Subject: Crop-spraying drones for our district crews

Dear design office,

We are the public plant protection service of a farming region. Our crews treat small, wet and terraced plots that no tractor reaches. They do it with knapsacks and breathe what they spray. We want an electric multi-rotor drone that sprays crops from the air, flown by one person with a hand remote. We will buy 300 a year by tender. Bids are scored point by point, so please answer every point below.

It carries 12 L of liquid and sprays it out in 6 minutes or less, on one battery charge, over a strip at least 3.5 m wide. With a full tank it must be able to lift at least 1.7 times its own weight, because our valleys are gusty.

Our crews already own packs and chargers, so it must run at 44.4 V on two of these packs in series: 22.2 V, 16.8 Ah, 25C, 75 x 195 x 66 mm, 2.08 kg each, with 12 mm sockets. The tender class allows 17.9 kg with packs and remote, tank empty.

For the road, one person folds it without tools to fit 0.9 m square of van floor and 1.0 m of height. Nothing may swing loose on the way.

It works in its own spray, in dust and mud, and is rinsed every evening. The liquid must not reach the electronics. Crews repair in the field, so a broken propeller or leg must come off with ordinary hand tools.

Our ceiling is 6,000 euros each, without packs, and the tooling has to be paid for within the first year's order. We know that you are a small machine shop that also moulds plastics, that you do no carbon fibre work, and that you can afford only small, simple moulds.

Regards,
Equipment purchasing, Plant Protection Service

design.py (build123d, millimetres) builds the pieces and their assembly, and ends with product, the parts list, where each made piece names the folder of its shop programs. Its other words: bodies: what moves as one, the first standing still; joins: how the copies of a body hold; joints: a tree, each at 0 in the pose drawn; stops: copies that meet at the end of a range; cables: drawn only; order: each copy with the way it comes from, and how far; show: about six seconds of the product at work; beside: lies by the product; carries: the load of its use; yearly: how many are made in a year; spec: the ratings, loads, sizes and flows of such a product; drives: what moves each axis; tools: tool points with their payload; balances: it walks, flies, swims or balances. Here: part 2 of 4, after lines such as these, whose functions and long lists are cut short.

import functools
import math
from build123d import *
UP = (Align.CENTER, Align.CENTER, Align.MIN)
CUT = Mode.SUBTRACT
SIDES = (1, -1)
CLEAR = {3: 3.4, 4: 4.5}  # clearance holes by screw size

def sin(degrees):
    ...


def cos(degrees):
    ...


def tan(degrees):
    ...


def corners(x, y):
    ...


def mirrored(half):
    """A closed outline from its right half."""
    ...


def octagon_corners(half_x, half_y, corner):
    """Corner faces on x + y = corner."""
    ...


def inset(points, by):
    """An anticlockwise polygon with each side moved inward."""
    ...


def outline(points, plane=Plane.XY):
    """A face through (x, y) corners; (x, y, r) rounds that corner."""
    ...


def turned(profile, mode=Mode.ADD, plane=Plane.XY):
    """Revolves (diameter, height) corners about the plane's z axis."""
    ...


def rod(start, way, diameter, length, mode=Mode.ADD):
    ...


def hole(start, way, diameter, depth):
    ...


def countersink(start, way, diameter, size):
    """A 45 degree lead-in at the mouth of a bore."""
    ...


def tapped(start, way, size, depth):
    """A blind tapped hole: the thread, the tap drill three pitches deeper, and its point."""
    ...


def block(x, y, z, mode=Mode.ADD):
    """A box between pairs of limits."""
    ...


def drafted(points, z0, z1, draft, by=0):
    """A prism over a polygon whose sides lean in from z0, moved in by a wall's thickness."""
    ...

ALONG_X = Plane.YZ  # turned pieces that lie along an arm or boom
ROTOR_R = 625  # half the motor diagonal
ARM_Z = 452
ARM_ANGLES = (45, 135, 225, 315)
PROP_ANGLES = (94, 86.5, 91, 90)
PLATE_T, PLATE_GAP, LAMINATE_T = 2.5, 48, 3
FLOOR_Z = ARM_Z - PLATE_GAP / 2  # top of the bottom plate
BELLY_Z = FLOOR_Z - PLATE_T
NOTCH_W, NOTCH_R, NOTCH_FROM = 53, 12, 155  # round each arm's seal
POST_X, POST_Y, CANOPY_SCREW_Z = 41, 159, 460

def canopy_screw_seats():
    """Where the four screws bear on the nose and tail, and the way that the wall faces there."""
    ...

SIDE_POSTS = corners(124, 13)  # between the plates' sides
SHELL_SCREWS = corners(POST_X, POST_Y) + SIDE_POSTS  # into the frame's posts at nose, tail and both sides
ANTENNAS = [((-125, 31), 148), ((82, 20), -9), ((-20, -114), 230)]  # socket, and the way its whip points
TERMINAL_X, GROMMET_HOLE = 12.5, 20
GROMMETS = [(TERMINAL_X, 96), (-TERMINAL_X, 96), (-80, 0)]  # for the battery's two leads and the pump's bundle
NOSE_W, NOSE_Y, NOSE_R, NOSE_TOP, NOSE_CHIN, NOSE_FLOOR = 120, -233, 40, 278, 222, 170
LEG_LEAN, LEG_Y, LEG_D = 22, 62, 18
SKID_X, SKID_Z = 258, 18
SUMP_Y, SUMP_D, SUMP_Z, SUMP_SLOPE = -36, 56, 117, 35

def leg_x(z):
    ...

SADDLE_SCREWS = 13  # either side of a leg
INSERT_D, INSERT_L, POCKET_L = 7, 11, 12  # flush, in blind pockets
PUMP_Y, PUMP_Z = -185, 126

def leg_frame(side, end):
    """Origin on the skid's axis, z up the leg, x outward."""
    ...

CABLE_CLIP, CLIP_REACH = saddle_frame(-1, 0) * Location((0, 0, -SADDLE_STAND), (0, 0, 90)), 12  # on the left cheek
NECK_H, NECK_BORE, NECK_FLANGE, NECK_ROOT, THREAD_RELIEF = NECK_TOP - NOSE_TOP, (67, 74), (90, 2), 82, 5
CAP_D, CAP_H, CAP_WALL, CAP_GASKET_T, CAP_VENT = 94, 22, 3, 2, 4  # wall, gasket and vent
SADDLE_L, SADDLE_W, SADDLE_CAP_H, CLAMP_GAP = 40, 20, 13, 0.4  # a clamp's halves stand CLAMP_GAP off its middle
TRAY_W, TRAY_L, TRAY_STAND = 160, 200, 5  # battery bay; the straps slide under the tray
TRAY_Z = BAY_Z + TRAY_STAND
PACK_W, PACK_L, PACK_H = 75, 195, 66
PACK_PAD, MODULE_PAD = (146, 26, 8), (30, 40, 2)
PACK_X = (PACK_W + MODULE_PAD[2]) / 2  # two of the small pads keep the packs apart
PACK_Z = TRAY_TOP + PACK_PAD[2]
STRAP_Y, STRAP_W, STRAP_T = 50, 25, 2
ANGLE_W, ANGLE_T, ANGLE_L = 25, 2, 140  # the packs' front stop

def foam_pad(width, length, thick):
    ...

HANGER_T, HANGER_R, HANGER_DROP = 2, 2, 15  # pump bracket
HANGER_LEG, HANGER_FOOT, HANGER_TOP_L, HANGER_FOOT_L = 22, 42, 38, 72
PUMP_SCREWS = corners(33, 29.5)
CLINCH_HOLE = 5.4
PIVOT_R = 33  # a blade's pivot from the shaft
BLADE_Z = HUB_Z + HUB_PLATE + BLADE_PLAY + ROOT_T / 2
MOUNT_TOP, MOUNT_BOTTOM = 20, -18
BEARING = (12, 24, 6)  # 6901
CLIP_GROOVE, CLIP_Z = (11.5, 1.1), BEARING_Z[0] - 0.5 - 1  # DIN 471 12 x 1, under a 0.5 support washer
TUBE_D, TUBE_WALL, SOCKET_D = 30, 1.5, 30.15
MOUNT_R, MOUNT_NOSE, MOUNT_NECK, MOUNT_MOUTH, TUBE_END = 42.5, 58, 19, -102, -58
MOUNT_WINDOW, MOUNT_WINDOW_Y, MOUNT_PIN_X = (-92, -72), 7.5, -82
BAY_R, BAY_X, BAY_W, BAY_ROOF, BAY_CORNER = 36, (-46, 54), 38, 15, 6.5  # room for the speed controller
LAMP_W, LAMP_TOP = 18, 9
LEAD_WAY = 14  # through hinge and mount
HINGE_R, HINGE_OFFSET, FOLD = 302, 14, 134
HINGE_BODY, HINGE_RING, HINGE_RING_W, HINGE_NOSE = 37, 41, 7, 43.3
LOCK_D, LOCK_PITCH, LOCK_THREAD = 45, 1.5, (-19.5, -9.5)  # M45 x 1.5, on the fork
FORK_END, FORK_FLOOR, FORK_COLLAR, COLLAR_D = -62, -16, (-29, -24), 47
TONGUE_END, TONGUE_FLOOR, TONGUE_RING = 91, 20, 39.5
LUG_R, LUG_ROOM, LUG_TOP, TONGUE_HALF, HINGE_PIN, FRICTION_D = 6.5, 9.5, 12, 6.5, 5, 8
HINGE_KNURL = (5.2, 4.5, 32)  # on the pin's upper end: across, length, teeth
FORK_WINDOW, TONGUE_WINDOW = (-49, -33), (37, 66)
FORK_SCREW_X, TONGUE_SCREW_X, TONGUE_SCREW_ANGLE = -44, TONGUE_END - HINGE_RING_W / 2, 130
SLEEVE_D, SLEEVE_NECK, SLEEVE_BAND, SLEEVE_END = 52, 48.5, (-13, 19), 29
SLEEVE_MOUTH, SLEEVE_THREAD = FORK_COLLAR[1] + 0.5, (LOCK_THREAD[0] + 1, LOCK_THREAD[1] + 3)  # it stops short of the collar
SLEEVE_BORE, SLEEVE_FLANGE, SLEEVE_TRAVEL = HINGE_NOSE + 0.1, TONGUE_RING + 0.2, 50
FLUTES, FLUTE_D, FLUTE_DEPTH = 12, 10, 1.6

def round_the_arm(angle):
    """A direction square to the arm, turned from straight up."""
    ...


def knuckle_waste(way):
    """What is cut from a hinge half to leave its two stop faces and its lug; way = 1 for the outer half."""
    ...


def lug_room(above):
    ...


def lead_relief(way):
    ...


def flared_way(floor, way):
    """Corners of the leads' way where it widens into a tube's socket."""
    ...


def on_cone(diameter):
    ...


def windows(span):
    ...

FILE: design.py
def tongue_section():
    ring, (_, shoulder) = TONGUE_END - HINGE_RING_W, on_cone(TONGUE_RING)
    return [(LEAD_WAY, -LUG_R - 0.5), (HINGE_NOSE, -LUG_R - 0.5), on_cone(HINGE_NOSE), (TONGUE_RING, shoulder), (HINGE_BODY, shoulder), (HINGE_BODY, ring), (TONGUE_RING, ring), (TONGUE_RING, TONGUE_END - 0.5),
            (TONGUE_RING - 1, TONGUE_END), (SOCKET_D + 1, TONGUE_END), (SOCKET_D, TONGUE_END - 0.5), (SOCKET_D, TONGUE_FLOOR), *reversed(flared_way(TONGUE_FLOOR, 1))]


def make_hinge_tongue():
    with BuildPart() as tongue:
        turned(tongue_section(), plane=ALONG_X)
        add(knuckle_waste(1), mode=CUT)
        lug_room(TONGUE_HALF)
        lead_relief(1)
        hole((0, HINGE_OFFSET, -LUG_TOP), (0, 0, 1), FRICTION_D - 0.03, 2 * LUG_TOP)
        windows(TONGUE_WINDOW)
        for side in SIDES:
            hole((TONGUE_SCREW_X, 0, 0), round_the_arm(side * TONGUE_SCREW_ANGLE), 3, HINGE_RING)
    return tongue.part


def sleeve_section():
    mouth, (start, end), (first, last), land = SLEEVE_MOUTH, SLEEVE_BAND, SLEEVE_THREAD, LOCK_D + 0.2
    return [(land + 0.8, mouth), (SLEEVE_NECK - 0.6, mouth), (SLEEVE_NECK, mouth + 0.3), (SLEEVE_NECK, start - 4), (SLEEVE_D, start), (SLEEVE_D, end), (SLEEVE_NECK, end + 4), (SLEEVE_NECK, SLEEVE_END - 1),
            (SLEEVE_NECK - 2, SLEEVE_END), (SLEEVE_FLANGE, SLEEVE_END), on_cone(SLEEVE_FLANGE), on_cone(SLEEVE_BORE), (SLEEVE_BORE, last), (LOCK_D, last), (LOCK_D, first), (land, first), (land, mouth + 1)]


def make_lock_sleeve():
    """A union nut: it screws onto the fork, and its cone draws the tongue's stop face against the fork's."""
    mouth = SLEEVE_MOUTH
    with BuildPart() as sleeve:
        turned(sleeve_section(), plane=ALONG_X)
        with BuildSketch(ALONG_X.offset(mouth)):
            with PolarLocations(SLEEVE_D / 2 - FLUTE_DEPTH + FLUTE_D / 2, FLUTES):
                Circle(FLUTE_D / 2)
        extrude(amount=SLEEVE_END - mouth, mode=CUT)
    return sleeve.part


# ---------------------------------------------------------------- arm tubes and roots (x from the craft's centre)
INNER_TUBE = (71, HINGE_R + FORK_FLOOR - 0.3)
OUTER_TUBE = (HINGE_R + TONGUE_FLOOR + 0.3, ROTOR_R + TUBE_END - 0.3)
OUTER_TUBE_HOLES = [(HINGE_R + TONGUE_SCREW_X, TONGUE_SCREW_ANGLE), (HINGE_R + TONGUE_SCREW_X, -TONGUE_SCREW_ANGLE), (ROTOR_R + MOUNT_PIN_X, 0)]
ROOT_CLAMPS, ROOT_CLAMP_T, ROOT_CLAMP_W, ROOT_NECK = (79, 148), 12, 52, 28
ROOT_EAR_Y, ROOT_EAR_H, ROOT_SCREW_Y = 22, 10, 9.5
ROOT_DOWEL = (4, 12)  # in the inner clamp, where the tube is least bent: it sets the rotor upright and holds the arm in
INNER_TUBE_HOLES = [(HINGE_R + FORK_SCREW_X, 0), (ROOT_CLAMPS[0], 180, ROOT_DOWEL[0] + 0.05)]  # where along, how far round from the top, and the size if not for a screw
FAIRING_X, FAIRING_WALL, FAIRING_SEAT = (158, 172, HINGE_R + FORK_END), 1.8, 6
FAIRING_SECTIONS = ((48, 10), (47.2, 10), (34, 16))  # across, corner radius
CROSS_HOLE = 3.2  # for the M3 screws that pin a tube
ROOT_SEAL_X, ROOT_SEAL_W = (161, 169), NOTCH_W + 0.6


def tube(diameter, wall, span, holes=()):
    """Lies along x."""
    with BuildPart() as part:
        turned([(diameter - 2 * wall, span[0]), (diameter, span[0]), (diameter, span[1]), (diameter - 2 * wall, span[1])], plane=ALONG_X)
        for x, angle, *size in holes:
            hole((x, 0, 0), round_the_arm(angle), *size or [CROSS_HOLE], diameter)
    return part.part


def make_inner_tube():
    return tube(TUBE_D, TUBE_WALL, INNER_TUBE, INNER_TUBE_HOLES)


def make_outer_tube():
    return tube(TUBE_D, TUBE_WALL, OUTER_TUBE, OUTER_TUBE_HOLES)


def root_half(ear_hole):
    """Half a clamp; its foot, which is screwed to a plate, faces up."""
    top = PLATE_GAP / 2
    half = [(ROOT_CLAMP_W / 2, CLAMP_GAP), (ROOT_CLAMP_W / 2, ROOT_EAR_H), (ROOT_NECK / 2, ROOT_EAR_H, 5.2), (ROOT_NECK / 2, top)]
    extrude(outline(mirrored(half), ALONG_X), ROOT_CLAMP_T / 2, both=True)
    hole((-ROOT_CLAMP_T, 0, 0), (1, 0, 0), TUBE_D, 2 * ROOT_CLAMP_T)
    for side in SIDES:
        hole((0, side * ROOT_EAR_Y, 0), (0, 0, 1), ear_hole, top)
        hole((0, side * ROOT_SCREW_Y, 0), (0, 0, 1), 4, top)


def make_root_clamp():
    with BuildPart() as clamp:
        root_half(3)
        hole((0, 0, 0), (0, 0, 1), ROOT_DOWEL[0] - 0.02, PLATE_GAP / 2)
    return clamp.part


def make_root_cap():
    with BuildPart() as cap:
        root_half(CLEAR[3])
    return cap.part


def fairing_body(by=0):
    with BuildPart() as body:
        for x, (across, radius) in zip(FAIRING_X, FAIRING_SECTIONS):
            with BuildSketch(ALONG_X.offset(x)):
                RectangleRounded(across - 2 * by, across - 2 * by, radius - by)
        loft(ruled=True)
    return body.part


def make_root_fairing():
    end = FAIRING_X[-1]
    with BuildPart() as room:
        add(fairing_body(FAIRING_WALL))
        block((end - FAIRING_SEAT, end), (-20, 20), (-20, 20), CUT)
        turned([(0, end - FAIRING_SEAT), (SOCKET_D + 0.15, end - FAIRING_SEAT), (SOCKET_D, end), (0, end)], plane=ALONG_X)
    with BuildPart() as fairing:
        add(fairing_body())
        add(room.part, mode=CUT)
    return fairing.part


def make_root_seal():
    """Fills the canopy's notch, down to the rim seal."""
    half = ROOT_SEAL_W / 2
    with BuildPart() as seal:
        with BuildSketch():
            add(outline(mirrored([(half, -half, 2), (half, half, NOTCH_R + 0.3)])))
            RectangleRounded(47.2, 47.2, 10, mode=CUT)
        extrude(amount=ROOT_SEAL_X[1] - ROOT_SEAL_X[0])
        fillet(seal.faces().sort_by(Axis.Z)[-1].outer_wire().edges(), 1.5)
    return seal.part


# ---------------------------------------------------------------- centre frame
PLATE_FRONT, TOP_SIDE, BOTTOM_SIDE, PLATE_CORNER, PLATE_OPENING = 164.5, 134, 142, 222, 54
ARM_WINDOW, TAIL_WINDOW_Y, TAIL_WINDOW = (44, 36), 113, (76, 70)  # they lighten the top plate
SOCKET_X = leg_x(BELLY_Z)
SOCKET_SCREWS = [(x, side * 17) for x in (-7, 11) for side in SIDES]
BOARD_SCREWS, BOARD_STAND, BOARD_T, BOARD_HALF, BOARD_CORNER = corners(38, 14), 15, 3.2, 56, 50
BOARD_Z = FLOOR_Z + BOARD_STAND
DECK_SCREWS, DECK_STAND, DECK_SIZE = corners(18, 62), 15, (52, 138)
POST_W, SIDE_POST_D = 8, 6


def at_root_clamps(*across):
    return [(x * cos(a) - y * sin(a), x * sin(a) + y * cos(a)) for a in ARM_ANGLES for x in ROOT_CLAMPS for y in across]


ROOT_SCREWS = at_root_clamps(ROOT_SCREW_Y, -ROOT_SCREW_Y)
LEG_SCREWS = [(side * (SOCKET_X + x), end * LEG_Y + side * y) for side, end in corners(1, 1) for x, y in SOCKET_SCREWS]
BOTTOM_HOLES = {CLEAR[4]: ROOT_SCREWS + LEG_SCREWS, CLEAR[3]: SHELL_SCREWS + BOARD_SCREWS, 6.5: [at for at, _ in ANTENNAS], GROMMET_HOLE: GROMMETS}
TOP_HOLES = {CLEAR[4]: ROOT_SCREWS, CLEAR[3]: corners(POST_X, POST_Y) + SIDE_POSTS + DECK_SCREWS}


def octagon(half_x, half_y, corner, radius):
    return outline([(*p, radius) for p in octagon_corners(half_x, half_y, corner)])


def frame_plate(side, holes, *openings):
    with BuildPart() as plate:
        with BuildSketch():
            add(octagon(side, PLATE_FRONT, PLATE_CORNER, 8))
            for opening in openings:
                add(opening, mode=CUT)
            for diameter, places in holes.items():
                with Locations(*places):
                    Circle(diameter / 2, mode=CUT)
        extrude(amount=PLATE_T)
    return plate.part


def make_bottom_plate():
    return frame_plate(BOTTOM_SIDE, BOTTOM_HOLES)


def make_top_plate():
    with BuildSketch() as windows:
        add(octagon(PLATE_OPENING + 8, PLATE_OPENING, 86, 8))
        with PolarLocations(sum(ROOT_CLAMPS) / 2, len(ARM_ANGLES), ARM_ANGLES[0]):
            RectangleRounded(*ARM_WINDOW, 10)
        with Locations((0, TAIL_WINDOW_Y)):
            RectangleRounded(*TAIL_WINDOW, 16)
    return frame_plate(TOP_SIDE, TOP_HOLES, windows.sketch)


def make_controller_deck():
    with BuildPart() as deck:
        with BuildSketch():
            RectangleRounded(*DECK_SIZE, 8)
            with Locations(*DECK_SCREWS):
                Circle(CLEAR[3] / 2, mode=CUT)
        extrude(amount=LAMINATE_T)
    return deck.part


def make_module_pad():
    return foam_pad(*MODULE_PAD)


POST_THREAD = 8.5


def post_screw_line():
    """The canopy screw's seat and its way in, from the foot of a tail post."""
    seat, way = canopy_screw_seats()[0]
    return seat - Vector(POST_X, POST_Y, FLOOR_Z), -way


def make_canopy_post():
    with BuildPart() as post:
        Box(POST_W, POST_W, PLATE_GAP, align=UP)
        tapped((0, 0, 0), (0, 0, 1), 3, POST_THREAD)
        tapped((0, 0, PLATE_GAP), (0, 0, -1), 3, POST_THREAD)
        hole(*post_screw_line(), 3, 20)
    return post.part


def make_side_post():
    with BuildPart() as post:
        Cylinder(SIDE_POST_D / 2, PLATE_GAP, align=UP)
        tapped((0, 0, 0), (0, 0, 1), 3, POST_THREAD)
        tapped((0, 0, PLATE_GAP), (0, 0, -1), 3, POST_THREAD)
    return post.part


TERMINALS = [(side * TERMINAL_X, 44) for side in SIDES]  # the battery's plus and minus
TERMINAL_PINS, TERMINAL_HOLE = [(2.54 * i, 2.54 * j) for i in range(-2, 3) for j in range(-2, 3)], 1.6
OUTLETS = {"XT90": (ARM_ANGLES, BOARD_CORNER), "XT30": ((0, 180), BOARD_HALF)}  # the ways they face, and how far out their mouths are
SOCKET_PINS = {"XT90": (24.6, 10.9, 3.8), "XT30": (14, 5, 1.9)}  # behind the mouth, pitch, hole


def make_power_board():
    with BuildPart() as board:
        with BuildSketch():
            add(octagon(BOARD_HALF, BOARD_HALF, BOARD_CORNER * math.sqrt(2), 2))
            with Locations(*BOARD_SCREWS):
                Circle(1.6, mode=CUT)
            with Locations(*(Vector(terminal) + Vector(pin) for terminal in TERMINALS for pin in TERMINAL_PINS)):
                Circle(TERMINAL_HOLE / 2, mode=CUT)
            for kind, (angles, mouth) in OUTLETS.items():
                behind, pitch, pin_hole = SOCKET_PINS[kind]
                with Locations(*(Rot(0, 0, angle) * Pos(mouth - behind, side * pitch / 2) for angle in angles for side in SIDES)):
                    Circle(pin_hole / 2, mode=CUT)
        extrude(amount=BOARD_T)
    return board.part


# ---------------------------------------------------------------- landing gear
GEAR_WALL = 1
LEG_L = (BELLY_Z - SKID_Z) / cos(LEG_LEAN)  # from the skid's axis to the bottom plate
LEG_SOCKET_D, LEG_SOCKET_L, LEG_FLANGE, LEG_FLOOR, LEG_BOLT = 25, 42, (32, 44, 13.5), 10, 30  # down the leg from the plate
LEG_BORE = LEG_D + 0.15
LEG_SPAN = (LEG_D / 2 + 0.5, LEG_L - LEG_FLOOR - 0.3)
SKID_HALF, FOAM_D, FOAM_SPAN = 248, 36, (82, 251)
BRACE_UP, BRACE_HALF = 120, LEG_Y - LEG_D / 2 - 0.5
BRACE_Z = SKID_Z + BRACE_UP * cos(LEG_LEAN)
BRACE_X = leg_x(BRACE_Z)
TEE_D, TEE_HALF, TEE_BRANCH, TEE_GAP, TEE_BOSS, TEE_BOSS_H = 23.6, 19, 32, 0.3, 7, 6.5
TEE_SCREWS, TEE_BOLT_H = [(13.2, 13.2), (-13.2, 13.2)], 12.5  # a bolt goes through the middle and its tube, so that no boss hangs under a skid
TEE_PILOT, TEE_CLEAR, TEE_BRANCH_FROM = 2.4, 3.1, 4
DOWN_THE_LEG = Plane((0, 0, 0), (cos(LEG_LEAN), 0, sin(LEG_LEAN)), (sin(LEG_LEAN), 0, -cos(LEG_LEAN)))


def make_leg_socket():
    """Its flat top lies against the bottom plate, at z = 0."""
    with BuildPart() as socket:
        with BuildSketch(DOWN_THE_LEG.offset(-10)):
            RectangleRounded(*LEG_FLANGE[:2], 5)
        extrude(amount=10 + LEG_FLANGE[2])
        rod((0, 0, 0), DOWN_THE_LEG.z_dir, LEG_SOCKET_D, LEG_SOCKET_L)
        split(bisect_by=Plane.XY, keep=Keep.BOTTOM)
        hole(DOWN_THE_LEG.z_dir * LEG_FLOOR, DOWN_THE_LEG.z_dir, LEG_BORE, LEG_SOCKET_L)
        countersink(DOWN_THE_LEG.z_dir * LEG_SOCKET_L, -DOWN_THE_LEG.z_dir, LEG_BORE, 0.5)
        hole(DOWN_THE_LEG.z_dir * LEG_BOLT - Vector(0, LEG_SOCKET_D, 0), (0, 1, 0), CROSS_HOLE, 2 * LEG_SOCKET_D)
        for x, y in SOCKET_SCREWS:
            hole((x, y, 0), (0, 0, -1), 4, 20)
    return socket.part


LEG_HOLES = [(LEG_L - LEG_BOLT, 90), (LEG_L - LEG_BOLT, -90), (BRACE_UP, 0), (BRACE_UP, 180)]
SKID_HOLES = [(end * LEG_Y, angle) for end in SIDES for angle in (0, 180)]


def make_leg():
    return tube(LEG_D, GEAR_WALL, LEG_SPAN, LEG_HOLES)


def make_skid():
    return tube(LEG_D, GEAR_WALL, (-SKID_HALF, SKID_HALF), SKID_HOLES)


def make_brace():
    return tube(LEG_D, GEAR_WALL, (-BRACE_HALF, BRACE_HALF))


FOAM_BORE = LEG_D - 0.6


def make_skid_sleeve():
    with BuildPart() as sleeve:
        turned([(FOAM_BORE, FOAM_SPAN[0]), (FOAM_D, FOAM_SPAN[0]), (FOAM_D, FOAM_SPAN[1]), (FOAM_BORE, FOAM_SPAN[1])], plane=ALONG_X)
    return sleeve.part


def tee_half(screw_hole):
    """The through tube lies along x and the branch along y."""
    with BuildPart() as half:
        rod((-TEE_HALF, 0, 0), (1, 0, 0), TEE_D, 2 * TEE_HALF)
        rod((0, 0, 0), (0, 1, 0), TEE_D - 0.4, TEE_BRANCH)
        add(drafted([(TEE_HALF, -20), (TEE_HALF, TEE_BRANCH), (-TEE_HALF, TEE_BRANCH), (-TEE_HALF, -20)], TEE_GAP, TEE_D, 1.5), mode=Mode.INTERSECT)
        with Locations(*((x, y, TEE_GAP) for x, y in TEE_SCREWS)):
            Cone(TEE_BOSS / 2, TEE_BOSS / 2 - 0.15, TEE_BOSS_H - TEE_GAP, align=UP)
        with Locations((0, 0, LEG_D / 2)):
            Cone(TEE_BOSS / 2 + 0.1, TEE_BOSS / 2, TEE_BOLT_H - LEG_D / 2, align=UP)
        hole((0, 0, 0), (0, 0, 1), CROSS_HOLE, TEE_BOLT_H)
        hole((-TEE_D, 0, 0), (1, 0, 0), LEG_D, 2 * TEE_D)
        hole((0, TEE_BRANCH_FROM, 0), (0, 1, 0), LEG_D, TEE_BRANCH)
        for x, y in TEE_SCREWS:
            hole((x, y, 0), (0, 0, 1), screw_hole, TEE_BOSS_H + 1)
    return half.part


def make_tee_outer():
    return tee_half(TEE_CLEAR)


def make_tee_inner():
    return tee_half(TEE_PILOT)


# ---------------------------------------------------------------- spray boom (stations from its pivot)
BOOM_D, BOOM_WALL, BOOM_RISE, BOOM_FOLD = 16, 1, 6, 97
BOOM_BORE = BOOM_D + 0.15
BOOM_PIVOT = (44, 4)  # out from and above the brace's axis
BRACKET_W, BRACKET_SLOT, BRACKET_BACK, BRACKET_THROAT, BRACKET_FLOOR, BRACKET_THREAD = 28, 13.2, -20, 23, 25, 9
BRACKET_SIDE = [(BRACKET_BACK, -CLAMP_GAP), (BRACKET_BACK, -34, 3), (20, -34, 8), (69, -11, 6), (66, 25, 7), (BRACKET_THROAT, 25, 4), (BRACKET_THROAT, -CLAMP_GAP, 3.2)]
CROSS_DROP, CROSS_SOCKET, CROSS_BORE = 23, 25, BOOM_D + 0.25
CROSS_HALF = BRACE_X + BRACKET_BACK + CROSS_SOCKET - 0.3
KNUCKLE_W, KNUCKLE_H, KNUCKLE_D, KNUCKLE_SHOULDER, KNUCKLE_FLOOR, KNUCKLE_END = 11, 16, 20, 30, 35, 64
BOOM_PIN, BOOM_PIVOT_HOLE = 6, 5.1
STOP_X, STOP_Z = 16, (KNUCKLE_H + BOOM_PIN) / 2
STOP_PINS = [(STOP_X, -STOP_Z), (STOP_X * cos(BOOM_FOLD) - STOP_Z * sin(BOOM_FOLD), STOP_X * sin(BOOM_FOLD) + STOP_Z * cos(BOOM_FOLD))]  # spread, and folded past upright
LOCK_PIN = ((STOP_Z + 0.1) / tan(BOOM_FOLD / 2), STOP_Z + 0.1)  # halfway round the fold: it lies over the spread knuckle and under the folded one
COUPLER_X, COUPLER_L, COUPLER_D, COUPLER_COLLAR, COUPLER_BOLTS = 385, 62, 20, (25, 8), (-22, 22)
BOOM_TIP, BOOM_PLUG_HEAD, NOZZLE_X = 779, 3, (116, 729)
BOOM_INNER, BOOM_OUTER = (KNUCKLE_FLOOR + 0.3, COUPLER_X - 0.5), (COUPLER_X + 0.5, BOOM_TIP - BOOM_PLUG_HEAD)
KNUCKLE_BOLT = 48
BOOM_INNER_HOLES = [(x, a) for x in (KNUCKLE_BOLT, COUPLER_X + COUPLER_BOLTS[0]) for a in (0, 180)]
BOOM_OUTER_HOLES = [(COUPLER_X + COUPLER_BOLTS[1], a) for a in (0, 180)]
NOZZLE_CLAMP_W, NOZZLE_CLAMP_D, NOZZLE_EAR, NOZZLE_SCREW_Z, NOZZLE_CLAMP_TOP, NOZZLE_SLIT, NOZZLE_DRAFT = 20, 23, (5.5, -22), -16, 15.5, 3, 0.6


def on_bracket(x, z):
    """A point of the boom's frame, from the brace's axis."""
    return BOOM_PIVOT[0] + x * cos(BOOM_RISE) - z * sin(BOOM_RISE), BOOM_PIVOT[1] + x * sin(BOOM_RISE) + z * cos(BOOM_RISE)


BRACKET_HOLES = {BOOM_PIN - 0.02: [on_bracket(*p) for p in STOP_PINS], BOOM_PIN + 0.1: [on_bracket(*LOCK_PIN)], BOOM_PIVOT_HOLE: [BOOM_PIVOT]}


def make_boom_bracket():
    with BuildPart() as bracket:
        extrude(outline(BRACKET_SIDE, Plane.XZ), BRACKET_W / 2, both=True)
        block((BRACKET_FLOOR, 80), (-BRACKET_SLOT / 2, BRACKET_SLOT / 2), (-40, 30), CUT)
        hole((0, -BRACKET_W, 0), (0, 1, 0), LEG_D, 2 * BRACKET_W)
        turned([(0, 0), (CROSS_BORE, 0), (CROSS_BORE, CROSS_SOCKET), (0, CROSS_SOCKET + CROSS_BORE / 2 / tan(59))], CUT, Plane((BRACKET_BACK, 0, -CROSS_DROP), z_dir=(1, 0, 0)))
        for diameter, places in BRACKET_HOLES.items():
            for x, z in places:
                hole((x, -BRACKET_W, z), (0, 1, 0), diameter, 2 * BRACKET_W)
        for way in SIDES:
            tapped((way * SADDLE_SCREWS, 0, -CLAMP_GAP), (0, 0, -1), 4, BRACKET_THREAD)
    return bracket.part


def make_cross_tube():
    return tube(BOOM_D, BOOM_WALL, (-CROSS_HALF, CROSS_HALF))


def knuckle_section(start=KNUCKLE_SHOULDER):
    return [(0, start), (KNUCKLE_D, start), (KNUCKLE_D, KNUCKLE_END - 0.5), (KNUCKLE_D - 1, KNUCKLE_END), (BOOM_BORE + 0.8, KNUCKLE_END), (BOOM_BORE, KNUCKLE_END - 0.4), (BOOM_BORE, KNUCKLE_FLOOR), (0, KNUCKLE_FLOOR)]


def make_boom_knuckle():
    with BuildPart() as part:
        turned(knuckle_section(), plane=ALONG_X)
        with BuildSketch(Plane.XZ):
            Circle(KNUCKLE_H / 2)
            Rectangle(KNUCKLE_SHOULDER, KNUCKLE_H, align=(Align.MIN, Align.CENTER))
            Circle(BOOM_PIVOT_HOLE / 2, mode=CUT)
        extrude(amount=KNUCKLE_W / 2, both=True)
        hole((KNUCKLE_BOLT, 0, -KNUCKLE_D), (0, 0, 1), CROSS_HOLE, 2 * KNUCKLE_D)
    return part.part


def make_boom_inner():
    return tube(BOOM_D, BOOM_WALL, BOOM_INNER, BOOM_INNER_HOLES)


def make_boom_outer():
    return tube(BOOM_D, BOOM_WALL, BOOM_OUTER, BOOM_OUTER_HOLES)


def coupler_section():
    end, (collar, wide) = COUPLER_L / 2, COUPLER_COLLAR
    half = [(BOOM_BORE, end - 0.4), (BOOM_BORE + 0.8, end), (COUPLER_D - 0.8, end), (COUPLER_D, end - 0.4), (COUPLER_D, wide / 2), (collar - 1, wide / 2), (collar, wide / 2 - 0.5)]
    return [*half, *((d, -x) for d, x in reversed(half))]


def make_boom_coupler():
    with BuildPart() as coupler:
        turned(coupler_section(), plane=ALONG_X)
        for x in COUPLER_BOLTS:
            hole((x, 0, -COUPLER_D), (0, 0, 1), CROSS_HOLE, 2 * COUPLER_D)
    return coupler.part


def nozzle_collar():
    """A slit collar on the boom, with a boss for a stowing clip on top; as moulded, before bore and ears are drilled."""
    with BuildPart() as collar:
        (ear, foot), end = NOZZLE_EAR, NOZZLE_CLAMP_W / 2
        turned([(0, 0), (NOZZLE_CLAMP_D, 0), (NOZZLE_CLAMP_D - 2 * end * tan(NOZZLE_DRAFT), end), (0, end)], plane=ALONG_X)
        add(ALONG_X * drafted(mirrored([(ear, foot), (ear, 0)]), 0, end, NOZZLE_DRAFT))
        turned([(0, 0), (BOOM_D - 0.4, 0), (BOOM_D - 0.15, end), (0, end)], CUT, ALONG_X)
        add(ALONG_X * drafted(mirrored([(NOZZLE_SLIT / 2, foot - 1), (NOZZLE_SLIT / 2, 0)]), 0, end, -NOZZLE_DRAFT), mode=CUT)
        mirror(about=ALONG_X)
        rod((0, 0, BOOM_D / 2 + 1), (0, 0, 1), TEE_BOSS, NOZZLE_CLAMP_TOP - BOOM_D / 2 - 1)
        hole((0, 0, 0), (0, 0, 1), TEE_PILOT, NOZZLE_CLAMP_TOP)
    return collar.part


def make_nozzle_clamp():
    with BuildPart() as clamp:
        add(nozzle_collar())
        hole((-NOZZLE_CLAMP_W, 0, 0), (1, 0, 0), BOOM_D, 2 * NOZZLE_CLAMP_W)
        hole((0, -10, NOZZLE_SCREW_Z), (0, 1, 0), CLEAR[4], 20)
    return clamp.part


# ---------------------------------------------------------------- bought: fasteners and bearings
HEADS = {"ISO4762": {3: (5.5, 3), 4: (7, 4), 5: (8.5, 5)}, "ISO7380": {3: (5.7, 1.65), 4: (7.6, 2.2), 5: (9.5, 2.75), 6: (10.5, 3.3)}, "TAPPING": {2.9: (5.5, 2.4)}}
NUTS = {3: (5.5, 4), 4: (7, 5), 5: (8, 6.2)}  # across flats, height


def make_screw(name):
    standard, size = name.split()
    diameter, length = (float(n) for n in size.lstrip("M").split("x"))
    across, high = HEADS[standard][diameter]
    crown = [(across, high, diameter / 10)] if standard == "ISO4762" else [(across, high * 0.2), (across * 0.85, high * 0.6), (across * 0.5, high)]
    with BuildPart() as screw:
        turned([(0, -length), (diameter * 0.78, -length), (diameter, diameter * 0.12 - length), (diameter, 0), (across, 0), *crown, (0, high)])
        with BuildSketch(Plane.XY.offset(high)):
            RegularPolygon(across * (0.22 if standard == "ISO4762" else 0.17), 6, major_radius=False)
        extrude(amount=-high * 0.55, mode=CUT)
    return screw.part


def hex_bar(across, span, bore):
    with BuildSketch(Plane.XY.offset(span[0])) as section:
        RegularPolygon(across / 2, 6, major_radius=False)
        Circle(bore / 2, mode=CUT)
    extrude(section.sketch, span[1] - span[0])


def make_nut(size):
    across, high = NUTS[size]
    with BuildPart() as nut:
        hex_bar(across, (0, high * 0.64), size)
        turned([(size, 0), (across * 0.94, 0), (across * 0.94, high * 0.85), (across * 0.8, high), (size, high)])
    return nut.part


def make_standoff(length):
    with BuildPart() as standoff:
        hex_bar(5.5, (0, length), 3)
    return standoff.part


def make_ring(bore, outside, high, edge=0):
    """A washer, bush, spacer or bearing ring."""
    with BuildPart() as ring:
        turned([(bore, 0), (outside, 0), (outside, high), (bore, high)])
        if edge:
            chamfer(ring.edges().filter_by(GeomType.CIRCLE), edge)
    return ring.part


def make_dowel(diameter, length):
    with BuildPart() as dowel:
        Cylinder(diameter / 2, length, align=UP)
        chamfer(dowel.edges().filter_by(GeomType.CIRCLE), 0.5)
    return dowel.part


def make_hinge_pin():
    """Its knurl bites into the fork's upper ear: the pin stands still in the fork, and the friction bush slips on its plain length."""
    (across, length, teeth), tooth = HINGE_KNURL, 0.2
    with BuildPart() as pin:
        add(make_dowel(HINGE_PIN, 2 * LUG_TOP))
        with BuildSketch(Plane.XY.offset(2 * LUG_TOP - 0.5)):
            with PolarLocations(across / 2 - tooth, teeth):
                RegularPolygon(tooth, 4)
        extrude(amount=-length)
    return pin.part


def make_o_ring(middle):
    with BuildPart() as ring:
        Torus(middle / 2, 1)
    return ring.part


def make_bearing_outer():
    """With its two shields, which lie below its faces."""
    (_, outside, wide), land, shield = BEARING, 20.6, 16.4
    half = [(shield, 0.4), (land, 0.4), (land, 0), (outside - 0.6, 0), (outside, 0.3)]
    with BuildPart() as ring:
        turned([*half, *((d, wide - z) for d, z in reversed(half))])
    return ring.part


def make_circlip():
    inner = CLIP_GROOVE[0] / 2
    with BuildPart() as clip:
        with BuildSketch():
            with Locations((0, 0.36)):
                Circle(inner + 1.44)
            with Locations((0, -inner - 1)):
                Rectangle(10, 3.4)
            Circle(inner, mode=CUT)
            Rectangle(3.3, 10, align=(Align.CENTER, Align.MAX), mode=CUT)
        extrude(amount=1)
    return clip.part


def make_tank_insert():
    # Its knurl and the waist into which the melt flows are left out
    with BuildPart() as insert:
        turned([(4, 0), (INSERT_D, 0), (INSERT_D, 1 - INSERT_L), (INSERT_D - 0.6, -INSERT_L), (4, -INSERT_L)])
    return insert.part


def make_clinch_nut():
    with BuildPart() as nut:
        turned([(4, -0.9), (CLINCH_HOLE, -0.9), (CLINCH_HOLE, 0), (7.9, 0), (7.9, 2), (4, 2)])
    return nut.part


def make_grommet(hole_size, bore, panel):
    """Its tapered lip is pushed up through the panel, which lies on z = 0."""
    rim, lip = hole_size + 4, hole_size + 2
    with BuildPart() as grommet:
        turned([(bore, -2), (rim, -2, 1), (rim, 0), (hole_size, 0), (hole_size, panel), (lip, panel), (lip, panel + 0.5), (hole_size - 1, panel + 2), (bore, panel + 2)])
    return grommet.part


BUNDLE, BUNDLE_LEADS = 2, (2.4, 2, 3, 2.4)  # the pump's plus and signal, the flow meter's cable and the pump's minus, at the corners of a square


def make_bundle_seal():
    """A slit grommet with a hole for each lead."""
    blank = make_grommet(GROMMET_HOLE, 0, PLATE_T)
    with BuildPart() as seal:
        add(blank)
        for (x, y), diameter in zip(corners(BUNDLE, BUNDLE), BUNDLE_LEADS):
            hole((x, y, -3), (0, 0, 1), diameter, PLATE_T + 6)
    return seal.part


LOCK_PIN_L = 37


def make_lock_pin():
    # The ball near its tip is left out
    shank = BOOM_PIN - 0.02
    with BuildPart() as pin:
        turned([(0, -LOCK_PIN_L), (shank - 1.8, -LOCK_PIN_L), (shank, 0.9 - LOCK_PIN_L), (shank, 0), (10, 0), (10, 2), (shank, 2), (shank, 10, 0.8), (0, 10)])
        with Locations(Location((0, 0, 19), (90, 0, 0))):
            Torus(11.75, 0.75)
    return pin.part


CLIP_LOOP, CLIP_BAND = 8, 1.2


def make_cable_clip():
    """The cables run along y; the screw stands at x = CLIP_REACH."""
    with BuildPart() as clip:
        with BuildSketch(Plane.XZ):
            Rectangle(CLIP_REACH + 5, 2 * CLIP_BAND, align=(Align.MIN, Align.MIN))
            with Locations((0, CLIP_LOOP / 2 + CLIP_BAND)):
                Circle(CLIP_LOOP / 2 + CLIP_BAND)
                Circle(CLIP_LOOP / 2, mode=CUT)
        extrude(amount=5, both=True)
        hole((CLIP_REACH, 0, 0), (0, 0, 1), 4.4, 2 * CLIP_BAND)
    return clip.part


# ---------------------------------------------------------------- bought: electrics
ESC_SIZE, ESC_PAD, ESC_BLOCK = (68, 34, 12), 1, ((-17, -5), (-15, 9), 10.5)  # the block on its back holds its sockets
ESC_FLOOR = MOUNT_BOTTOM + ESC_PAD
PLUGS = {"XT90": (20.8, 10, 13), "XT30": (10, 5, 10), "Signal": (7, 4, 6), "Pump": (14, 8, 14)}  # width, height, length of the grip
PLUG_DEPTH = 7
BULLETS = {"Pack": (12, 14, 16, 26), "Supply": (5, 9, 6.5, 12), "Phase": (3.5, 9, 4.8, 12)}  # across and length of the nose, and of the grip
ESC_POLES = {kind: [Location(Plane((ESC_BLOCK[0][1], y, z), z_dir=(1, 0, 0))) for z in heights] for kind, y, heights in (("Supply", -2.5, (5.7, -1.3)), ("Phase", 5, (7.4, 2.5, -2.4)))}
ESC_PORTS = [Pos(ESC_BLOCK[0][1], -10.5, 5), Pos(ESC_SIZE[0] / 2, -10, ESC_FLOOR + 4)]  # throttle, lamp
LENS_W = 9
CONTROLLER, POWER_MODULE, RADIO, GPS = (46, 72, 17), (34, 50, 14), (36, 58, 14), (56, 14)
MODULE_X, GPS_Y = 96, -122
WHIP_Z = 396


def make_module(width, length, high):
    """An electronic unit in its case, with a row of sockets in each end."""
    with BuildPart() as case:
        Box(width, length, high, align=UP)
        fillet(case.edges().filter_by(Axis.Z), 3)
        chamfer(case.faces().sort_by(Axis.Z)[-1].edges(), 1.2)
        with Locations(*((x, y, high / 2) for x, y in corners(width / 5, length / 2))):
            Box(width / 3.5, 4, 5, mode=CUT)
    return case.part

def make_speed_controller():
    """Origin as the mount's."""
    (x, y, top), ports = ESC_BLOCK, [port * plug_nose("Signal") for port in ESC_PORTS]
    with BuildPart() as case:
        with Locations((0, 0, ESC_FLOOR)):
            Box(*ESC_SIZE, align=UP)
        fillet(case.edges().filter_by(Axis.Z), 3)
        block(x, y, (ESC_FLOOR, top))
        add(ports, mode=CUT)
        for kind, poles in ESC_POLES.items():
            for pole in poles:
                hole(pole.position, (-1, 0, 0), *BULLETS[kind][:2])
    return case.part


def make_thermal_pad():
    return foam_pad(*ESC_SIZE[:2], ESC_PAD)


def make_arm_lamp():
    with BuildPart() as lamp:
        block((BAY_X[1] - 6, BAY_X[1]), (-11.5, 11.5), (MOUNT_BOTTOM, LAMP_TOP + 2))
        block((BAY_X[1], MOUNT_NOSE - 0.4), (0.1 - LAMP_W / 2, LAMP_W / 2 - 0.1), (MOUNT_BOTTOM, LAMP_TOP - 0.1))
        lens_block(CUT)
    return lamp.part


def lens_block(mode=Mode.ADD):
    block((BAY_X[1], MOUNT_NOSE - 0.4), (-LENS_W / 2, LENS_W / 2), (MOUNT_BOTTOM + 3, LAMP_TOP - 2), mode)


def make_lamp_lens():
    with BuildPart() as lens:
        lens_block()
    return lens.part


def make_gps():
    with BuildPart() as puck:
        turned([(0, 0), (GPS[0], 0), (GPS[0], GPS[1] - 4, 4), (GPS[0] - 14, GPS[1]), (0, GPS[1])])
    return puck.part


def make_socket(kind):
    """Its mouth faces +x at x = 0."""
    (width, high, _), (behind, pitch, pin_hole) = PLUGS[kind], SOCKET_PINS[kind]
    with BuildPart() as socket:
        block((pin_hole - behind, 0), (-width / 2, width / 2), (0, high))
        for side in SIDES:
            rod((-behind, side * pitch / 2, high / 2), (1, 0, 0), pin_hole - 0.4, pin_hole + 1)
            rod((-behind, side * pitch / 2, -BOARD_T - 1), (0, 0, 1), pin_hole - 0.2, BOARD_T + 1 + (high + pin_hole) / 2)
        add(plug_nose(kind), mode=CUT)
    return socket.part


def plug_nose(kind, grip=0):
    """The keyed end of a plug."""
    width, high, _ = PLUGS[kind]
    y, key = width / 2 - 0.8 + grip, high / 4
    with BuildPart() as nose:
        extrude(outline([(-y, 0.8), (y - key, 0.8), (y, 0.8 + key), (y, high - 0.8 - key), (y - key, high - 0.8), (-y, high - 0.8)], ALONG_X), PLUG_DEPTH, dir=(-1, 0, 0))
    return nose.part


def make_plug(kind):
    width, high, length = PLUGS[kind]
    with BuildPart() as plug:
        block((0, length), (-width / 2, width / 2), (0, high))
        fillet(plug.edges().filter_by(Axis.X), 1)
        add(plug_nose(kind, 0.02))
    return plug.part


TERMINAL_W, TERMINAL_H, TERMINAL_THREAD = 13, 10, 9
LUG_PALM, LUG_REACH, LUG_BARREL, LUG_WASHER = 2, 24, 8.5, (6.4, 14, 1.5)


def make_terminal():
    with BuildPart() as terminal:
        Box(TERMINAL_W, TERMINAL_W, TERMINAL_H, align=UP)
        hole((0, 0, TERMINAL_H), (0, 0, -1), 6, TERMINAL_THREAD)
        for pin in TERMINAL_PINS:
            rod((*pin, 0), (0, 0, -1), TERMINAL_HOLE - 0.2, BOARD_T + 1)
    return terminal.part


def make_lug():
    """The lead leaves along y."""
    with BuildPart() as lug:
        with BuildSketch():
            with Locations((0, 4.5)):
                SlotOverall(22, 13, rotation=90)
            Circle(3.2, mode=CUT)
        extrude(amount=LUG_PALM)
        rod((0, LUG_REACH, LUG_BARREL / 2), (0, -1, 0), LUG_BARREL, 13)
    return lug.part


POLE = 10
PACK_POLES = [Location(Plane((side * POLE, PACK_L / 2, 38), z_dir=(0, 1, 0))) for side in SIDES]  # plus, minus


def make_bullet(kind):
    across, deep, grip, length = BULLETS[kind]
    with BuildPart() as plug:
        turned([(0, -deep), (across - 1, -deep), (across + 0.04, 0.5 - deep), (across + 0.04, 0), (grip, 0), (grip, length, grip / 8), (0, length)])
    return plug.part


def make_battery():
    # Its two sockets are drawn in its end, without their short leads and the balance lead
    with BuildPart() as pack:
        Box(PACK_W, PACK_L, PACK_H, align=UP)
        fillet(pack.edges(), 3)
        for pole in PACK_POLES:
            hole(pole.position, (0, -1, 0), *BULLETS["Pack"][:2])
    return pack.part


def make_pack_fuse():
    """Joins the packs in series; its origin is midway between its two plugs, and it hangs low to clear the main leads."""
    with BuildPart() as link:
        block((-37, 37), (0, 18), (-20, 8))
        fillet(link.edges().filter_by(Axis.Y), 3)
    return link.part


def make_battery_strap():
    """A loop round both packs and the tray, whose underside is at z = 0."""
    high = PACK_Z + PACK_H - TRAY_Z
    with BuildPart() as strap:
        with BuildSketch(Plane.XZ):
            with Locations((0, high / 2)):
                RectangleRounded(2 * (PACK_X + STRAP_T) + PACK_W, high + 2 * STRAP_T, 0.2 + STRAP_T)
                RectangleRounded(2 * PACK_X + PACK_W, high, 0.2, mode=CUT)
        extrude(amount=STRAP_W / 2, both=True)
    return strap.part


def make_long_strap():
    """A loop from end to end, over the other two: it draws the packs against their stop."""
    end, pack, top, stop = TRAY_L / 2, PACK_L / 2, PACK_Z + PACK_H - TRAY_Z + STRAP_T, LAMINATE_T + ANGLE_W
    loop = [(-end, -STRAP_T), (end, -STRAP_T), (end, LAMINATE_T), (pack, stop), (pack, top), (-pack, top), (-pack, 2 * stop), (-end, stop)]
    with BuildPart() as strap:
        extrude(outline(inset(loop, -STRAP_T), ALONG_X), STRAP_W / 2, both=True)
        extrude(outline(loop, ALONG_X), STRAP_W, both=True, mode=CUT)
    return strap.part


SMA, SMA_PITCH, SMA_NUT = 6.35, 0.706, 1.6  # 1/4-36 UNS


def make_antenna_socket():
    """Bulkhead jack; its shoulder lies under the bottom plate."""
    with BuildPart() as jack:
        turned([(0, -20), (SMA, -20), (SMA, -14), (9, -14), (9, 0), (SMA, 0), (SMA, 8), (0, 8)])
    return jack.part


def make_jack_nut():
    with BuildPart() as nut:
        hex_bar(8, (0, SMA_NUT), SMA)
    return nut.part


def make_whip(diameter, length):
    low = WHIP_Z - BELLY_Z
    with BuildPart() as whip:
        turned([(0, low - 4), (9.5, low - 4, 2), (9.5, -14), (SMA, -14), (SMA, -20), (0, -20)])
        turned([(0, 0), (5, 0), (5, 8), (diameter, 12), (diameter, length, diameter * 0.45), (0, length)], plane=Plane((0, 0, low), (0, 1, 0), (1, 0, 0)))
    return whip.part


# ---------------------------------------------------------------- bought: the liquid's way
SUCTION_Z, BARB_D, BARB_BORE, SUCTION_D = 108, 8.4, 6, 12  # suction line
METER_Y, METER_L, METER_D, BARB_L = -107, 30, 24, 14
PUMP_D, PUMP_BACK, PUMP_HEAD, PUMP_HALF = 48, -68, (-14, 40), 25
PUMP_OUTLET = (7, 141)  # x, z
HOSE_TEE_Y, HOSE_TEE_HALF = PUMP_Y - 46, 25
NOZZLE_DROP, NOZZLE_HALF, NOZZLE_STEM, G18 = -31, 27, -76, 9.73  # ports G1/8
FITTING_L, FITTING_GRIP, COLLAR_L, PUSH_IN = 22, 14, 3, 0.04
PUMP_FOOT_T, BUFFER_HOLE, BUFFER_D, BUFFER_T = 3, 7, 10, 2  # the pump hangs on four rubber buffers
PUMP_PORT, METER_PORT = Location((-46, 30, -10), (0, 0, 90)), Location((-16, 0, -2), (0, 0, 180))  # their sockets
BASKET_D, BASKET_H, SCREEN_D, SCREEN_L = 66, 60, 9, 18
TAP_Z, TAP_PLUG, TAP_BORE = SUMP_Z - 15, 12, 7


def make_filler_basket():
    """Its flange hangs on the neck's ledge, at z = 0."""
    # The mesh in its windows is left out
    foot, flange = BASKET_D - 6, NECK_BORE[1] - 1
    with BuildPart() as basket:
        turned([(0, -BASKET_H), (foot, -BASKET_H), (BASKET_D, 0), (flange, 0), (flange, 2), (BASKET_D - 3, 2), (foot - 3, 1.5 - BASKET_H), (0, 1.5 - BASKET_H)])
        with Locations((0, 0, -BASKET_H / 2)), PolarLocations(BASKET_D / 2, 6):
            Box(16, 24, BASKET_H - 16, mode=CUT)
    return basket.part


def make_drain_tap():
    """Its barbed spigot is pushed through a grommet in the sump."""
    with BuildPart() as tap:
        turned([(0, TAP_Z - 22), (10, TAP_Z - 22), (12, SUMP_Z - 3), (16, SUMP_Z - 3), (16, SUMP_Z - 2), (12.8, SUMP_Z - 2), (12.8, SUMP_Z + 5), (13.6, SUMP_Z + 5), (11, SUMP_Z + 7), (0, SUMP_Z + 7)])
        rod((-10, 0, TAP_Z), (1, 0, 0), 18, 20)
        hole((-10, 0, TAP_Z), (1, 0, 0), TAP_PLUG, 20)
        hole((0, 0, TAP_Z - 22), (0, 0, 1), TAP_BORE, 50)
    return tap.part


def make_tap_plug():
    """Shut; a quarter turn points its handle down and opens it."""
    with BuildPart() as plug:
        turned([(0, -12), (15, -12), (15, -10), (TAP_PLUG, -10), (TAP_PLUG, 10), (15, 10), (15, 15), (0, 15)], plane=Plane((0, 0, TAP_Z), z_dir=(1, 0, 0)))
        block((12, 15), (-30, 0), (TAP_Z - 4, TAP_Z + 4))
        hole((0, -TAP_PLUG, TAP_Z), (0, 1, 0), TAP_BORE, 2 * TAP_PLUG)
    return plug.part


def make_vent_valve():
    """A duckbill that lets air in and no liquid out; its flange lies on the cap, at z = 0."""
    neck, bead = CAP_VENT + 0.4, CAP_VENT + 1.2
    with BuildPart() as valve:
        turned([(0, -8), (2.6, -CAP_WALL - 1), (2.6, 0.8), (7, 0.8), (7, 0), (neck, 0), (neck, -CAP_WALL), (bead, -CAP_WALL), (bead, -CAP_WALL - 0.6), (1.4, -10), (0, -10)])
    return valve.part


def make_tank_outlet():
    """Elbow with a strainer; it is pushed through a grommet in the sump."""
    # The mesh in its windows is left out
    with BuildPart() as elbow:
        turned([(0, SUCTION_Z - 6), (12, SUCTION_Z - 6, 2), (12, SUMP_Z - 3), (16, SUMP_Z - 3), (16, SUMP_Z - 2), (12.8, SUMP_Z - 2), (12.8, SUMP_Z + 22, 2), (0, SUMP_Z + 22)])
        rod((0, 0, SUCTION_Z), (0, -1, 0), BARB_D, 12 + BARB_L)
        hole((0, 0, SUCTION_Z - 3.5), (0, 0, 1), 8, SUMP_Z - SUCTION_Z + 23)
        hole((0, 0, SUCTION_Z), (0, -1, 0), BARB_BORE, 12 + BARB_L)
        for z in range(4):
            block((-7, 7), (-2, 2), (SUMP_Z + 6 + 3.5 * z, SUMP_Z + 8 + 3.5 * z), CUT)
    return elbow.part


def make_flow_meter():
    end, port = METER_L / 2, METER_PORT * plug_nose("Signal")
    with BuildPart() as meter:
        half = [(BARB_BORE, end + BARB_L), (BARB_D, end + BARB_L), (BARB_D, end), (METER_D, end, 2)]
        turned([*half, *((p[0], -p[1], *p[2:]) for p in reversed(half))], plane=Plane.XZ)
        block((METER_PORT.position.X, -BARB_D / 2), (-6, 6), (-4, 4))
        add(port, mode=CUT)
    return meter.part


def make_hose(outside, bore, length):
    return make_ring(bore, outside, length)


def pump_rotor_profile(gap):
    return [(0, PUMP_BACK), (6 + gap, PUMP_BACK), (6 + gap, PUMP_BACK + 10 - gap), (28 + 6 * gap, PUMP_BACK + 10 - gap), (28 + 6 * gap, -24 + gap), (6 + gap, -24 + gap), (6 + gap, -4 + gap), (0, -4 + gap)]


def make_pump_body():
    """Origin on the shaft's axis; the head holds the diaphragm, its two valves, and a bypass valve from outlet to inlet whose setting screw stands out."""
    foot, (x, y, z), port = NOSE_FLOOR - HANGER_DROP - BUFFER_T - PUMP_Z, PUMP_PORT.position, PUMP_PORT * plug_nose("Pump")
    inlet, outlet = (0, 0, SUCTION_Z - PUMP_Z), (PUMP_OUTLET[0], 0, PUMP_OUTLET[1] - PUMP_Z)
    with BuildPart() as pump:
        turned([(0, PUMP_BACK), (PUMP_D, PUMP_BACK, 3), (PUMP_D, PUMP_HEAD[0]), (0, PUMP_HEAD[0])], plane=ALONG_X)
        with BuildSketch(ALONG_X.offset(PUMP_HEAD[0])):
            RectangleRounded(2 * PUMP_HALF, 2 * PUMP_HALF + 1, 7)
        extrude(amount=PUMP_HEAD[1] - PUMP_HEAD[0])
        with BuildSketch(Plane.XY.offset(foot)):
            RectangleRounded(80, HANGER_FOOT_L, 6)
            with Locations(*PUMP_SCREWS):
                Circle(BUFFER_HOLE / 2, mode=CUT)
        extrude(amount=-PUMP_FOOT_T)
        block((x - 9, x + 9), (18, y), (z - 2, z + 10))
        add(port, mode=CUT)
        turned([(0, 0), (10, 0), (10, 5), (5, 5), (5, 12), (0, 12)], plane=Plane((PUMP_HEAD[1], -6, 8), z_dir=(1, 0, 0)))
        for y, z in corners(18, 18):
            rod((PUMP_HEAD[1], y, z), (1, 0, 0), 6, 3)
        rod(inlet, (0, 1, 0), BARB_D, PUMP_HALF + BARB_L)
        rod(outlet, (0, -1, 0), 8, PUMP_Y - HOSE_TEE_Y - 5)
        turned(pump_rotor_profile(0.1), CUT, ALONG_X)
        hole((-16, 0, 0), (1, 0, 0), 22, 9)
        hole((-2, 0, 0), (1, 0, 0), 38, 16)
        hole(inlet, (0, 1, 0), BARB_BORE, 60)
        hole(outlet, (0, -1, 0), BARB_BORE, 60)
    return pump.part


def make_pump_buffer():
    # Its steel sleeve, on which the screw is tightened, is left out
    low = -BUFFER_T - PUMP_FOOT_T
    with BuildPart() as buffer:
        turned([(4.2, 0), (BUFFER_D, 0), (BUFFER_D, -BUFFER_T), (BUFFER_HOLE, -BUFFER_T), (BUFFER_HOLE, low), (BUFFER_D - 1, low), (BUFFER_D - 1, low - BUFFER_T), (4.2, low - BUFFER_T)])
    return buffer.part


def make_pump_rotor():
    with BuildPart() as rotor:
        turned(pump_rotor_profile(0), plane=ALONG_X)
        rod((-15, 0, 1.5), (1, 0, 0), 16, 7)  # the eccentric
    return rotor.part


def make_hose_tee():
    half = [(BARB_BORE, HOSE_TEE_HALF - FITTING_GRIP), (8, HOSE_TEE_HALF - FITTING_GRIP), (8, HOSE_TEE_HALF), (15, HOSE_TEE_HALF), (15, 11), (12, 9)]
    with BuildPart() as tee:
        turned([*half, *((d, -x) for d, x in reversed(half))], plane=ALONG_X)
        turned([(0, 4), (11, 4), (11, 8), (15, 10), (15, 21), (0, 21)], plane=Plane((0, 0, 0), z_dir=(0, 1, 0)))
        hole((0, 0, 0), (0, 1, 0), BARB_BORE - 0.5, 21)
        hole((0, 5, 0), (0, 1, 0), 8 - PUSH_IN, 21)
    return tee.part


def make_collar(hose):
    return make_ring(hose, hose + 6, COLLAR_L)


def make_fitting(hose):
    with BuildPart() as fitting:
        hex_bar(13, (0, 8), 4)
        turned([(4, -6), (G18, -6), (G18, 0), (12.5, 0), (12.5, FITTING_L), (4, FITTING_L)])
        hole((0, 0, FITTING_L), (0, 0, -1), hose - PUSH_IN, FITTING_GRIP)
    return fitting.part


def make_port_plug():
    with BuildPart() as plug:
        turned([(0, -6), (G18, -6), (G18, 0), (15, 0), (15, 13, 2), (0, 13)])
    return plug.part


def make_nozzle_body(valve_way):
    """Origin on the boom's axis: a tee with its hanging tab, stem and drip valve."""
    valve = Plane((0, 0, -54), (0, 1, 0), (valve_way * cos(14), 0, -sin(14)))
    with BuildPart() as body:
        rod((-NOZZLE_HALF, 0, NOZZLE_DROP), (1, 0, 0), 14, 2 * NOZZLE_HALF)
        turned([(0, NOZZLE_STEM - 8), (16, NOZZLE_STEM - 8), (16, NOZZLE_STEM), (22, NOZZLE_STEM), (22, NOZZLE_DROP + 8.5, 2), (0, NOZZLE_DROP + 8.5)])
        block((-8, 8), (NOZZLE_EAR[0], NOZZLE_EAR[0] + 3), (NOZZLE_DROP, NOZZLE_SCREW_Z + 4.5))
        turned([(0, 0), (19, 0), (19, 20), (28, 20), (28, 34, 2), (17, 34), (17, 44, 2), (0, 44)], plane=valve)
        hole((0, 0, NOZZLE_SCREW_Z), (0, 1, 0), CLEAR[4], 12)
        hole((-NOZZLE_HALF, 0, NOZZLE_DROP), (1, 0, 0), BARB_BORE, 2 * NOZZLE_HALF)
        hole((0, 0, NOZZLE_DROP), (0, 0, -1), 5, 60)
        hole((0, 0, NOZZLE_STEM - 8), (0, 0, 1), SCREEN_D + 3, SCREEN_L + 2)
        for way in SIDES:
            hole((way * NOZZLE_HALF, 0, NOZZLE_DROP), (-way, 0, 0), G18, 8)
    return body.part


def make_nozzle_cap():
    """Winged cap with its flat-fan tip."""
    with BuildPart() as cap:
        turned([(1.2, -19), (9, -19, 1.5), (11, -14), (26, -14, 3), (26, 0), (16, 0), (16, -9), (5, -9), (1.2, -16)])
        for way in SIDES:
            block((-1.5, 1.5), (way * 11, way * 22), (-13, -2))
    return cap.part


def make_nozzle_screen():
    """The cap holds its flange against the nozzle's stem, at z = 0."""
    # The mesh in its windows is left out
    with BuildPart() as screen:
        turned([(SCREEN_D - 3, -1), (15, -1), (15, 0), (SCREEN_D, 0), (SCREEN_D, SCREEN_L), (0, SCREEN_L), (0, SCREEN_L - 1.5), (SCREEN_D - 3, SCREEN_L - 1.5)])
        block((-SCREEN_D, SCREEN_D), (-2.5, 2.5), (3, SCREEN_L - 3), CUT)
    return screen.part


def make_tube_plug():
    # Its ribs are drawn pressed flat
    grip = BOOM_D - 2 * BOOM_WALL + 0.04
    with BuildPart() as plug:
        turned([(0, 0), (grip - 4.8, 0), (grip - 4.8, -11), (grip - 1, -11), (grip, -9), (grip, 0), (BOOM_D, 0), (BOOM_D, BOOM_PLUG_HEAD, 1.2), (0, BOOM_PLUG_HEAD)])
    return plug.part


def make_stowing_clip():
    # It stays empty in work
    with BuildPart() as clip:
        with BuildSketch(Plane.XZ):
            with Locations((0, 11)):
                Circle(10.5)
            Rectangle(12, 4, align=(Align.CENTER, Align.MIN))
            with Locations((0, 11)):
                Circle(8, mode=CUT)
            with Locations((0, 15)):
                Rectangle(24, 10, align=(Align.CENTER, Align.MIN), mode=CUT)
        extrude(amount=6, both=True)
        hole((0, 0, 0), (0, 0, 1), 3, 4)
        hole((0, 0, 2.5), (0, 0, 1), 6, 4)
    return clip.part


# ---------------------------------------------------------------- bought: the remote, which lies in front of the craft
REMOTE_AT, REMOTE_H = (9, -416), 56
REMOTE_PLAN = [(76, -57, 12), (88, -65, 14), (150, -65, 16), (163, -35, 30), (155, 42, 26), (108, 66, 30), (44, 66, 11), (44, 49, 3)]
STICKS = [(side * 116, 28) for side in SIDES]
BUTTONS = [(-138, -15), (-133, -37), (-104, -20), (105, -15), (139, -12), (137, -33), (114, -43)]
TOGGLES = [(side * x, y) for side in SIDES for x, y in ((68, 48), (90, 59))]
HOLDER_X, HOLDER_Y, HOLDER_LEAN, HOLDER_SIZE = 39, 42, 32, (206, 108)
REMOTE_WHIP = (52, 66, 40)


def make_remote_body():
    with BuildPart() as body:
        extrude(outline(mirrored(REMOTE_PLAN)), REMOTE_H, dir=(0, 0, 1))
        fillet(body.faces().sort_by(Axis.Z)[0].edges(), 10)
        chamfer(body.faces().sort_by(Axis.Z)[-1].edges(), 2.5)
        extrude(outline([(-96, -1), (96, -1), (70, 17, 12), (-70, 17, 12)], Plane.XZ), 80, both=True, mode=CUT)
        for side in SIDES:
            block((side * (HOLDER_X - 4), side * (HOLDER_X + 4)), (-24, HOLDER_Y + 10), (REMOTE_H - 5, REMOTE_H), CUT)
        block((-119, -97), (-66, -60), (31, 38), CUT)
        block((106, 118), (-66, -60), (46, 50), CUT)
    return body.part


def make_remote_boot():
    with BuildPart() as boot:
        turned([(0, 0), (52, 0), (50, 6, 3), (39, 7), (37, 14, 3), (26, 15), (23, 22, 3), (12, 24), (9, 30), (0, 30)])
    return boot.part


def make_remote_stick():
    with BuildPart() as stick:
        turned([(0, 0), (8, 0), (8, 4), (12, 6), (12, 22, 2), (0, 22)])
    return stick.part


def make_remote_button():
    with BuildPart() as button:
        turned([(0, 0), (16, 0), (16, 2.5, 1), (7, 2.5), (6, 2), (0, 2)])
    return button.part


def make_remote_toggle():
    with BuildPart() as toggle:
        turned([(0, 0), (11, 0), (11, 2), (5, 2), (3, 6), (4, 20, 1.5), (0, 20)])
    return toggle.part


def make_remote_holder():
    width, high = HOLDER_SIZE
    back = Plane((0, 18, 40), (1, 0, 0), (0, -cos(HOLDER_LEAN), sin(HOLDER_LEAN)))
    with BuildPart() as holder:
        with BuildSketch(back):
            Rectangle(width, high, align=(Align.CENTER, Align.MIN))
            Rectangle(71, high + 26, align=(Align.CENTER, Align.MIN))
        extrude(amount=-7)
        with BuildSketch(back):
            with Locations(*((side * (width / 2 - 6), high / 2 + 3) for side in SIDES)):
                RectangleRounded(12, high + 6, 3)
        extrude(amount=16)
        for side in SIDES:
            extrude(outline([(-5, -5), (5, -5), (26, 42), (18, 46)], ALONG_X.offset(side * HOLDER_X)), 3.5, both=True)
    return holder.part


def make_remote_whip(side):
    way = Vector(side * 56, 38, 106).normalized()
    with BuildPart() as whip:
        rod((0, 0, 0), (0, 1, 0), 12, 14)
        turned([(0, -4), (9, -4), (9, 124, 4), (0, 124)], plane=Plane((0, 8, 0), z_dir=way))
    return whip.part


# ---------------------------------------------------------------- places
def facing(point, way):
    """A place whose z axis points that way, as a screw's head does."""
    return Location(Plane(Vector(point), z_dir=way))


def on(frames, *places):
    return [frame * place for frame in frames for place in places]


def copies(part, places):
    return [place * part for place in places]


def from_above(points, z):
    return [Pos(x, y, z) for x, y in points]


def from_below(points, z):
    return [Location((x, y, z), (180, 0, 0)) for x, y in points]


def spot(frame, x=0, y=0, z=0):
    return (frame * Pos(x, y, z)).position


def way_of(frame, x=0, y=0, z=0):
    return spot(frame, x, y, z) - frame.position


ARMS = [Location((0, 0, ARM_Z), (0, 0, angle)) for angle in ARM_ANGLES]
ROOT_CAPS = on(ARMS, *(Pos(x, 0, 0) for x in ROOT_CLAMPS))
HINGES = on(ARMS, Pos(HINGE_R, 0, 0))
ROTORS = on(ARMS, Pos(ROTOR_R, 0, 0))
PROPS = [rotor * Rot(0, 0, angle) for rotor, angle in zip(ROTORS, PROP_ANGLES)]
BLADES = on(PROPS, *(Rot(0, 0, angle) * Pos(PIVOT_R, 0, BLADE_Z) for angle in (0, 180)))
LEGS = [leg_frame(*leg) for leg in corners(1, 1)]
LEG_SOCKETS = [Location((side * SOCKET_X, end * LEG_Y, BELLY_Z), (0, 0, 90 - 90 * side)) for side, end in corners(1, 1)]
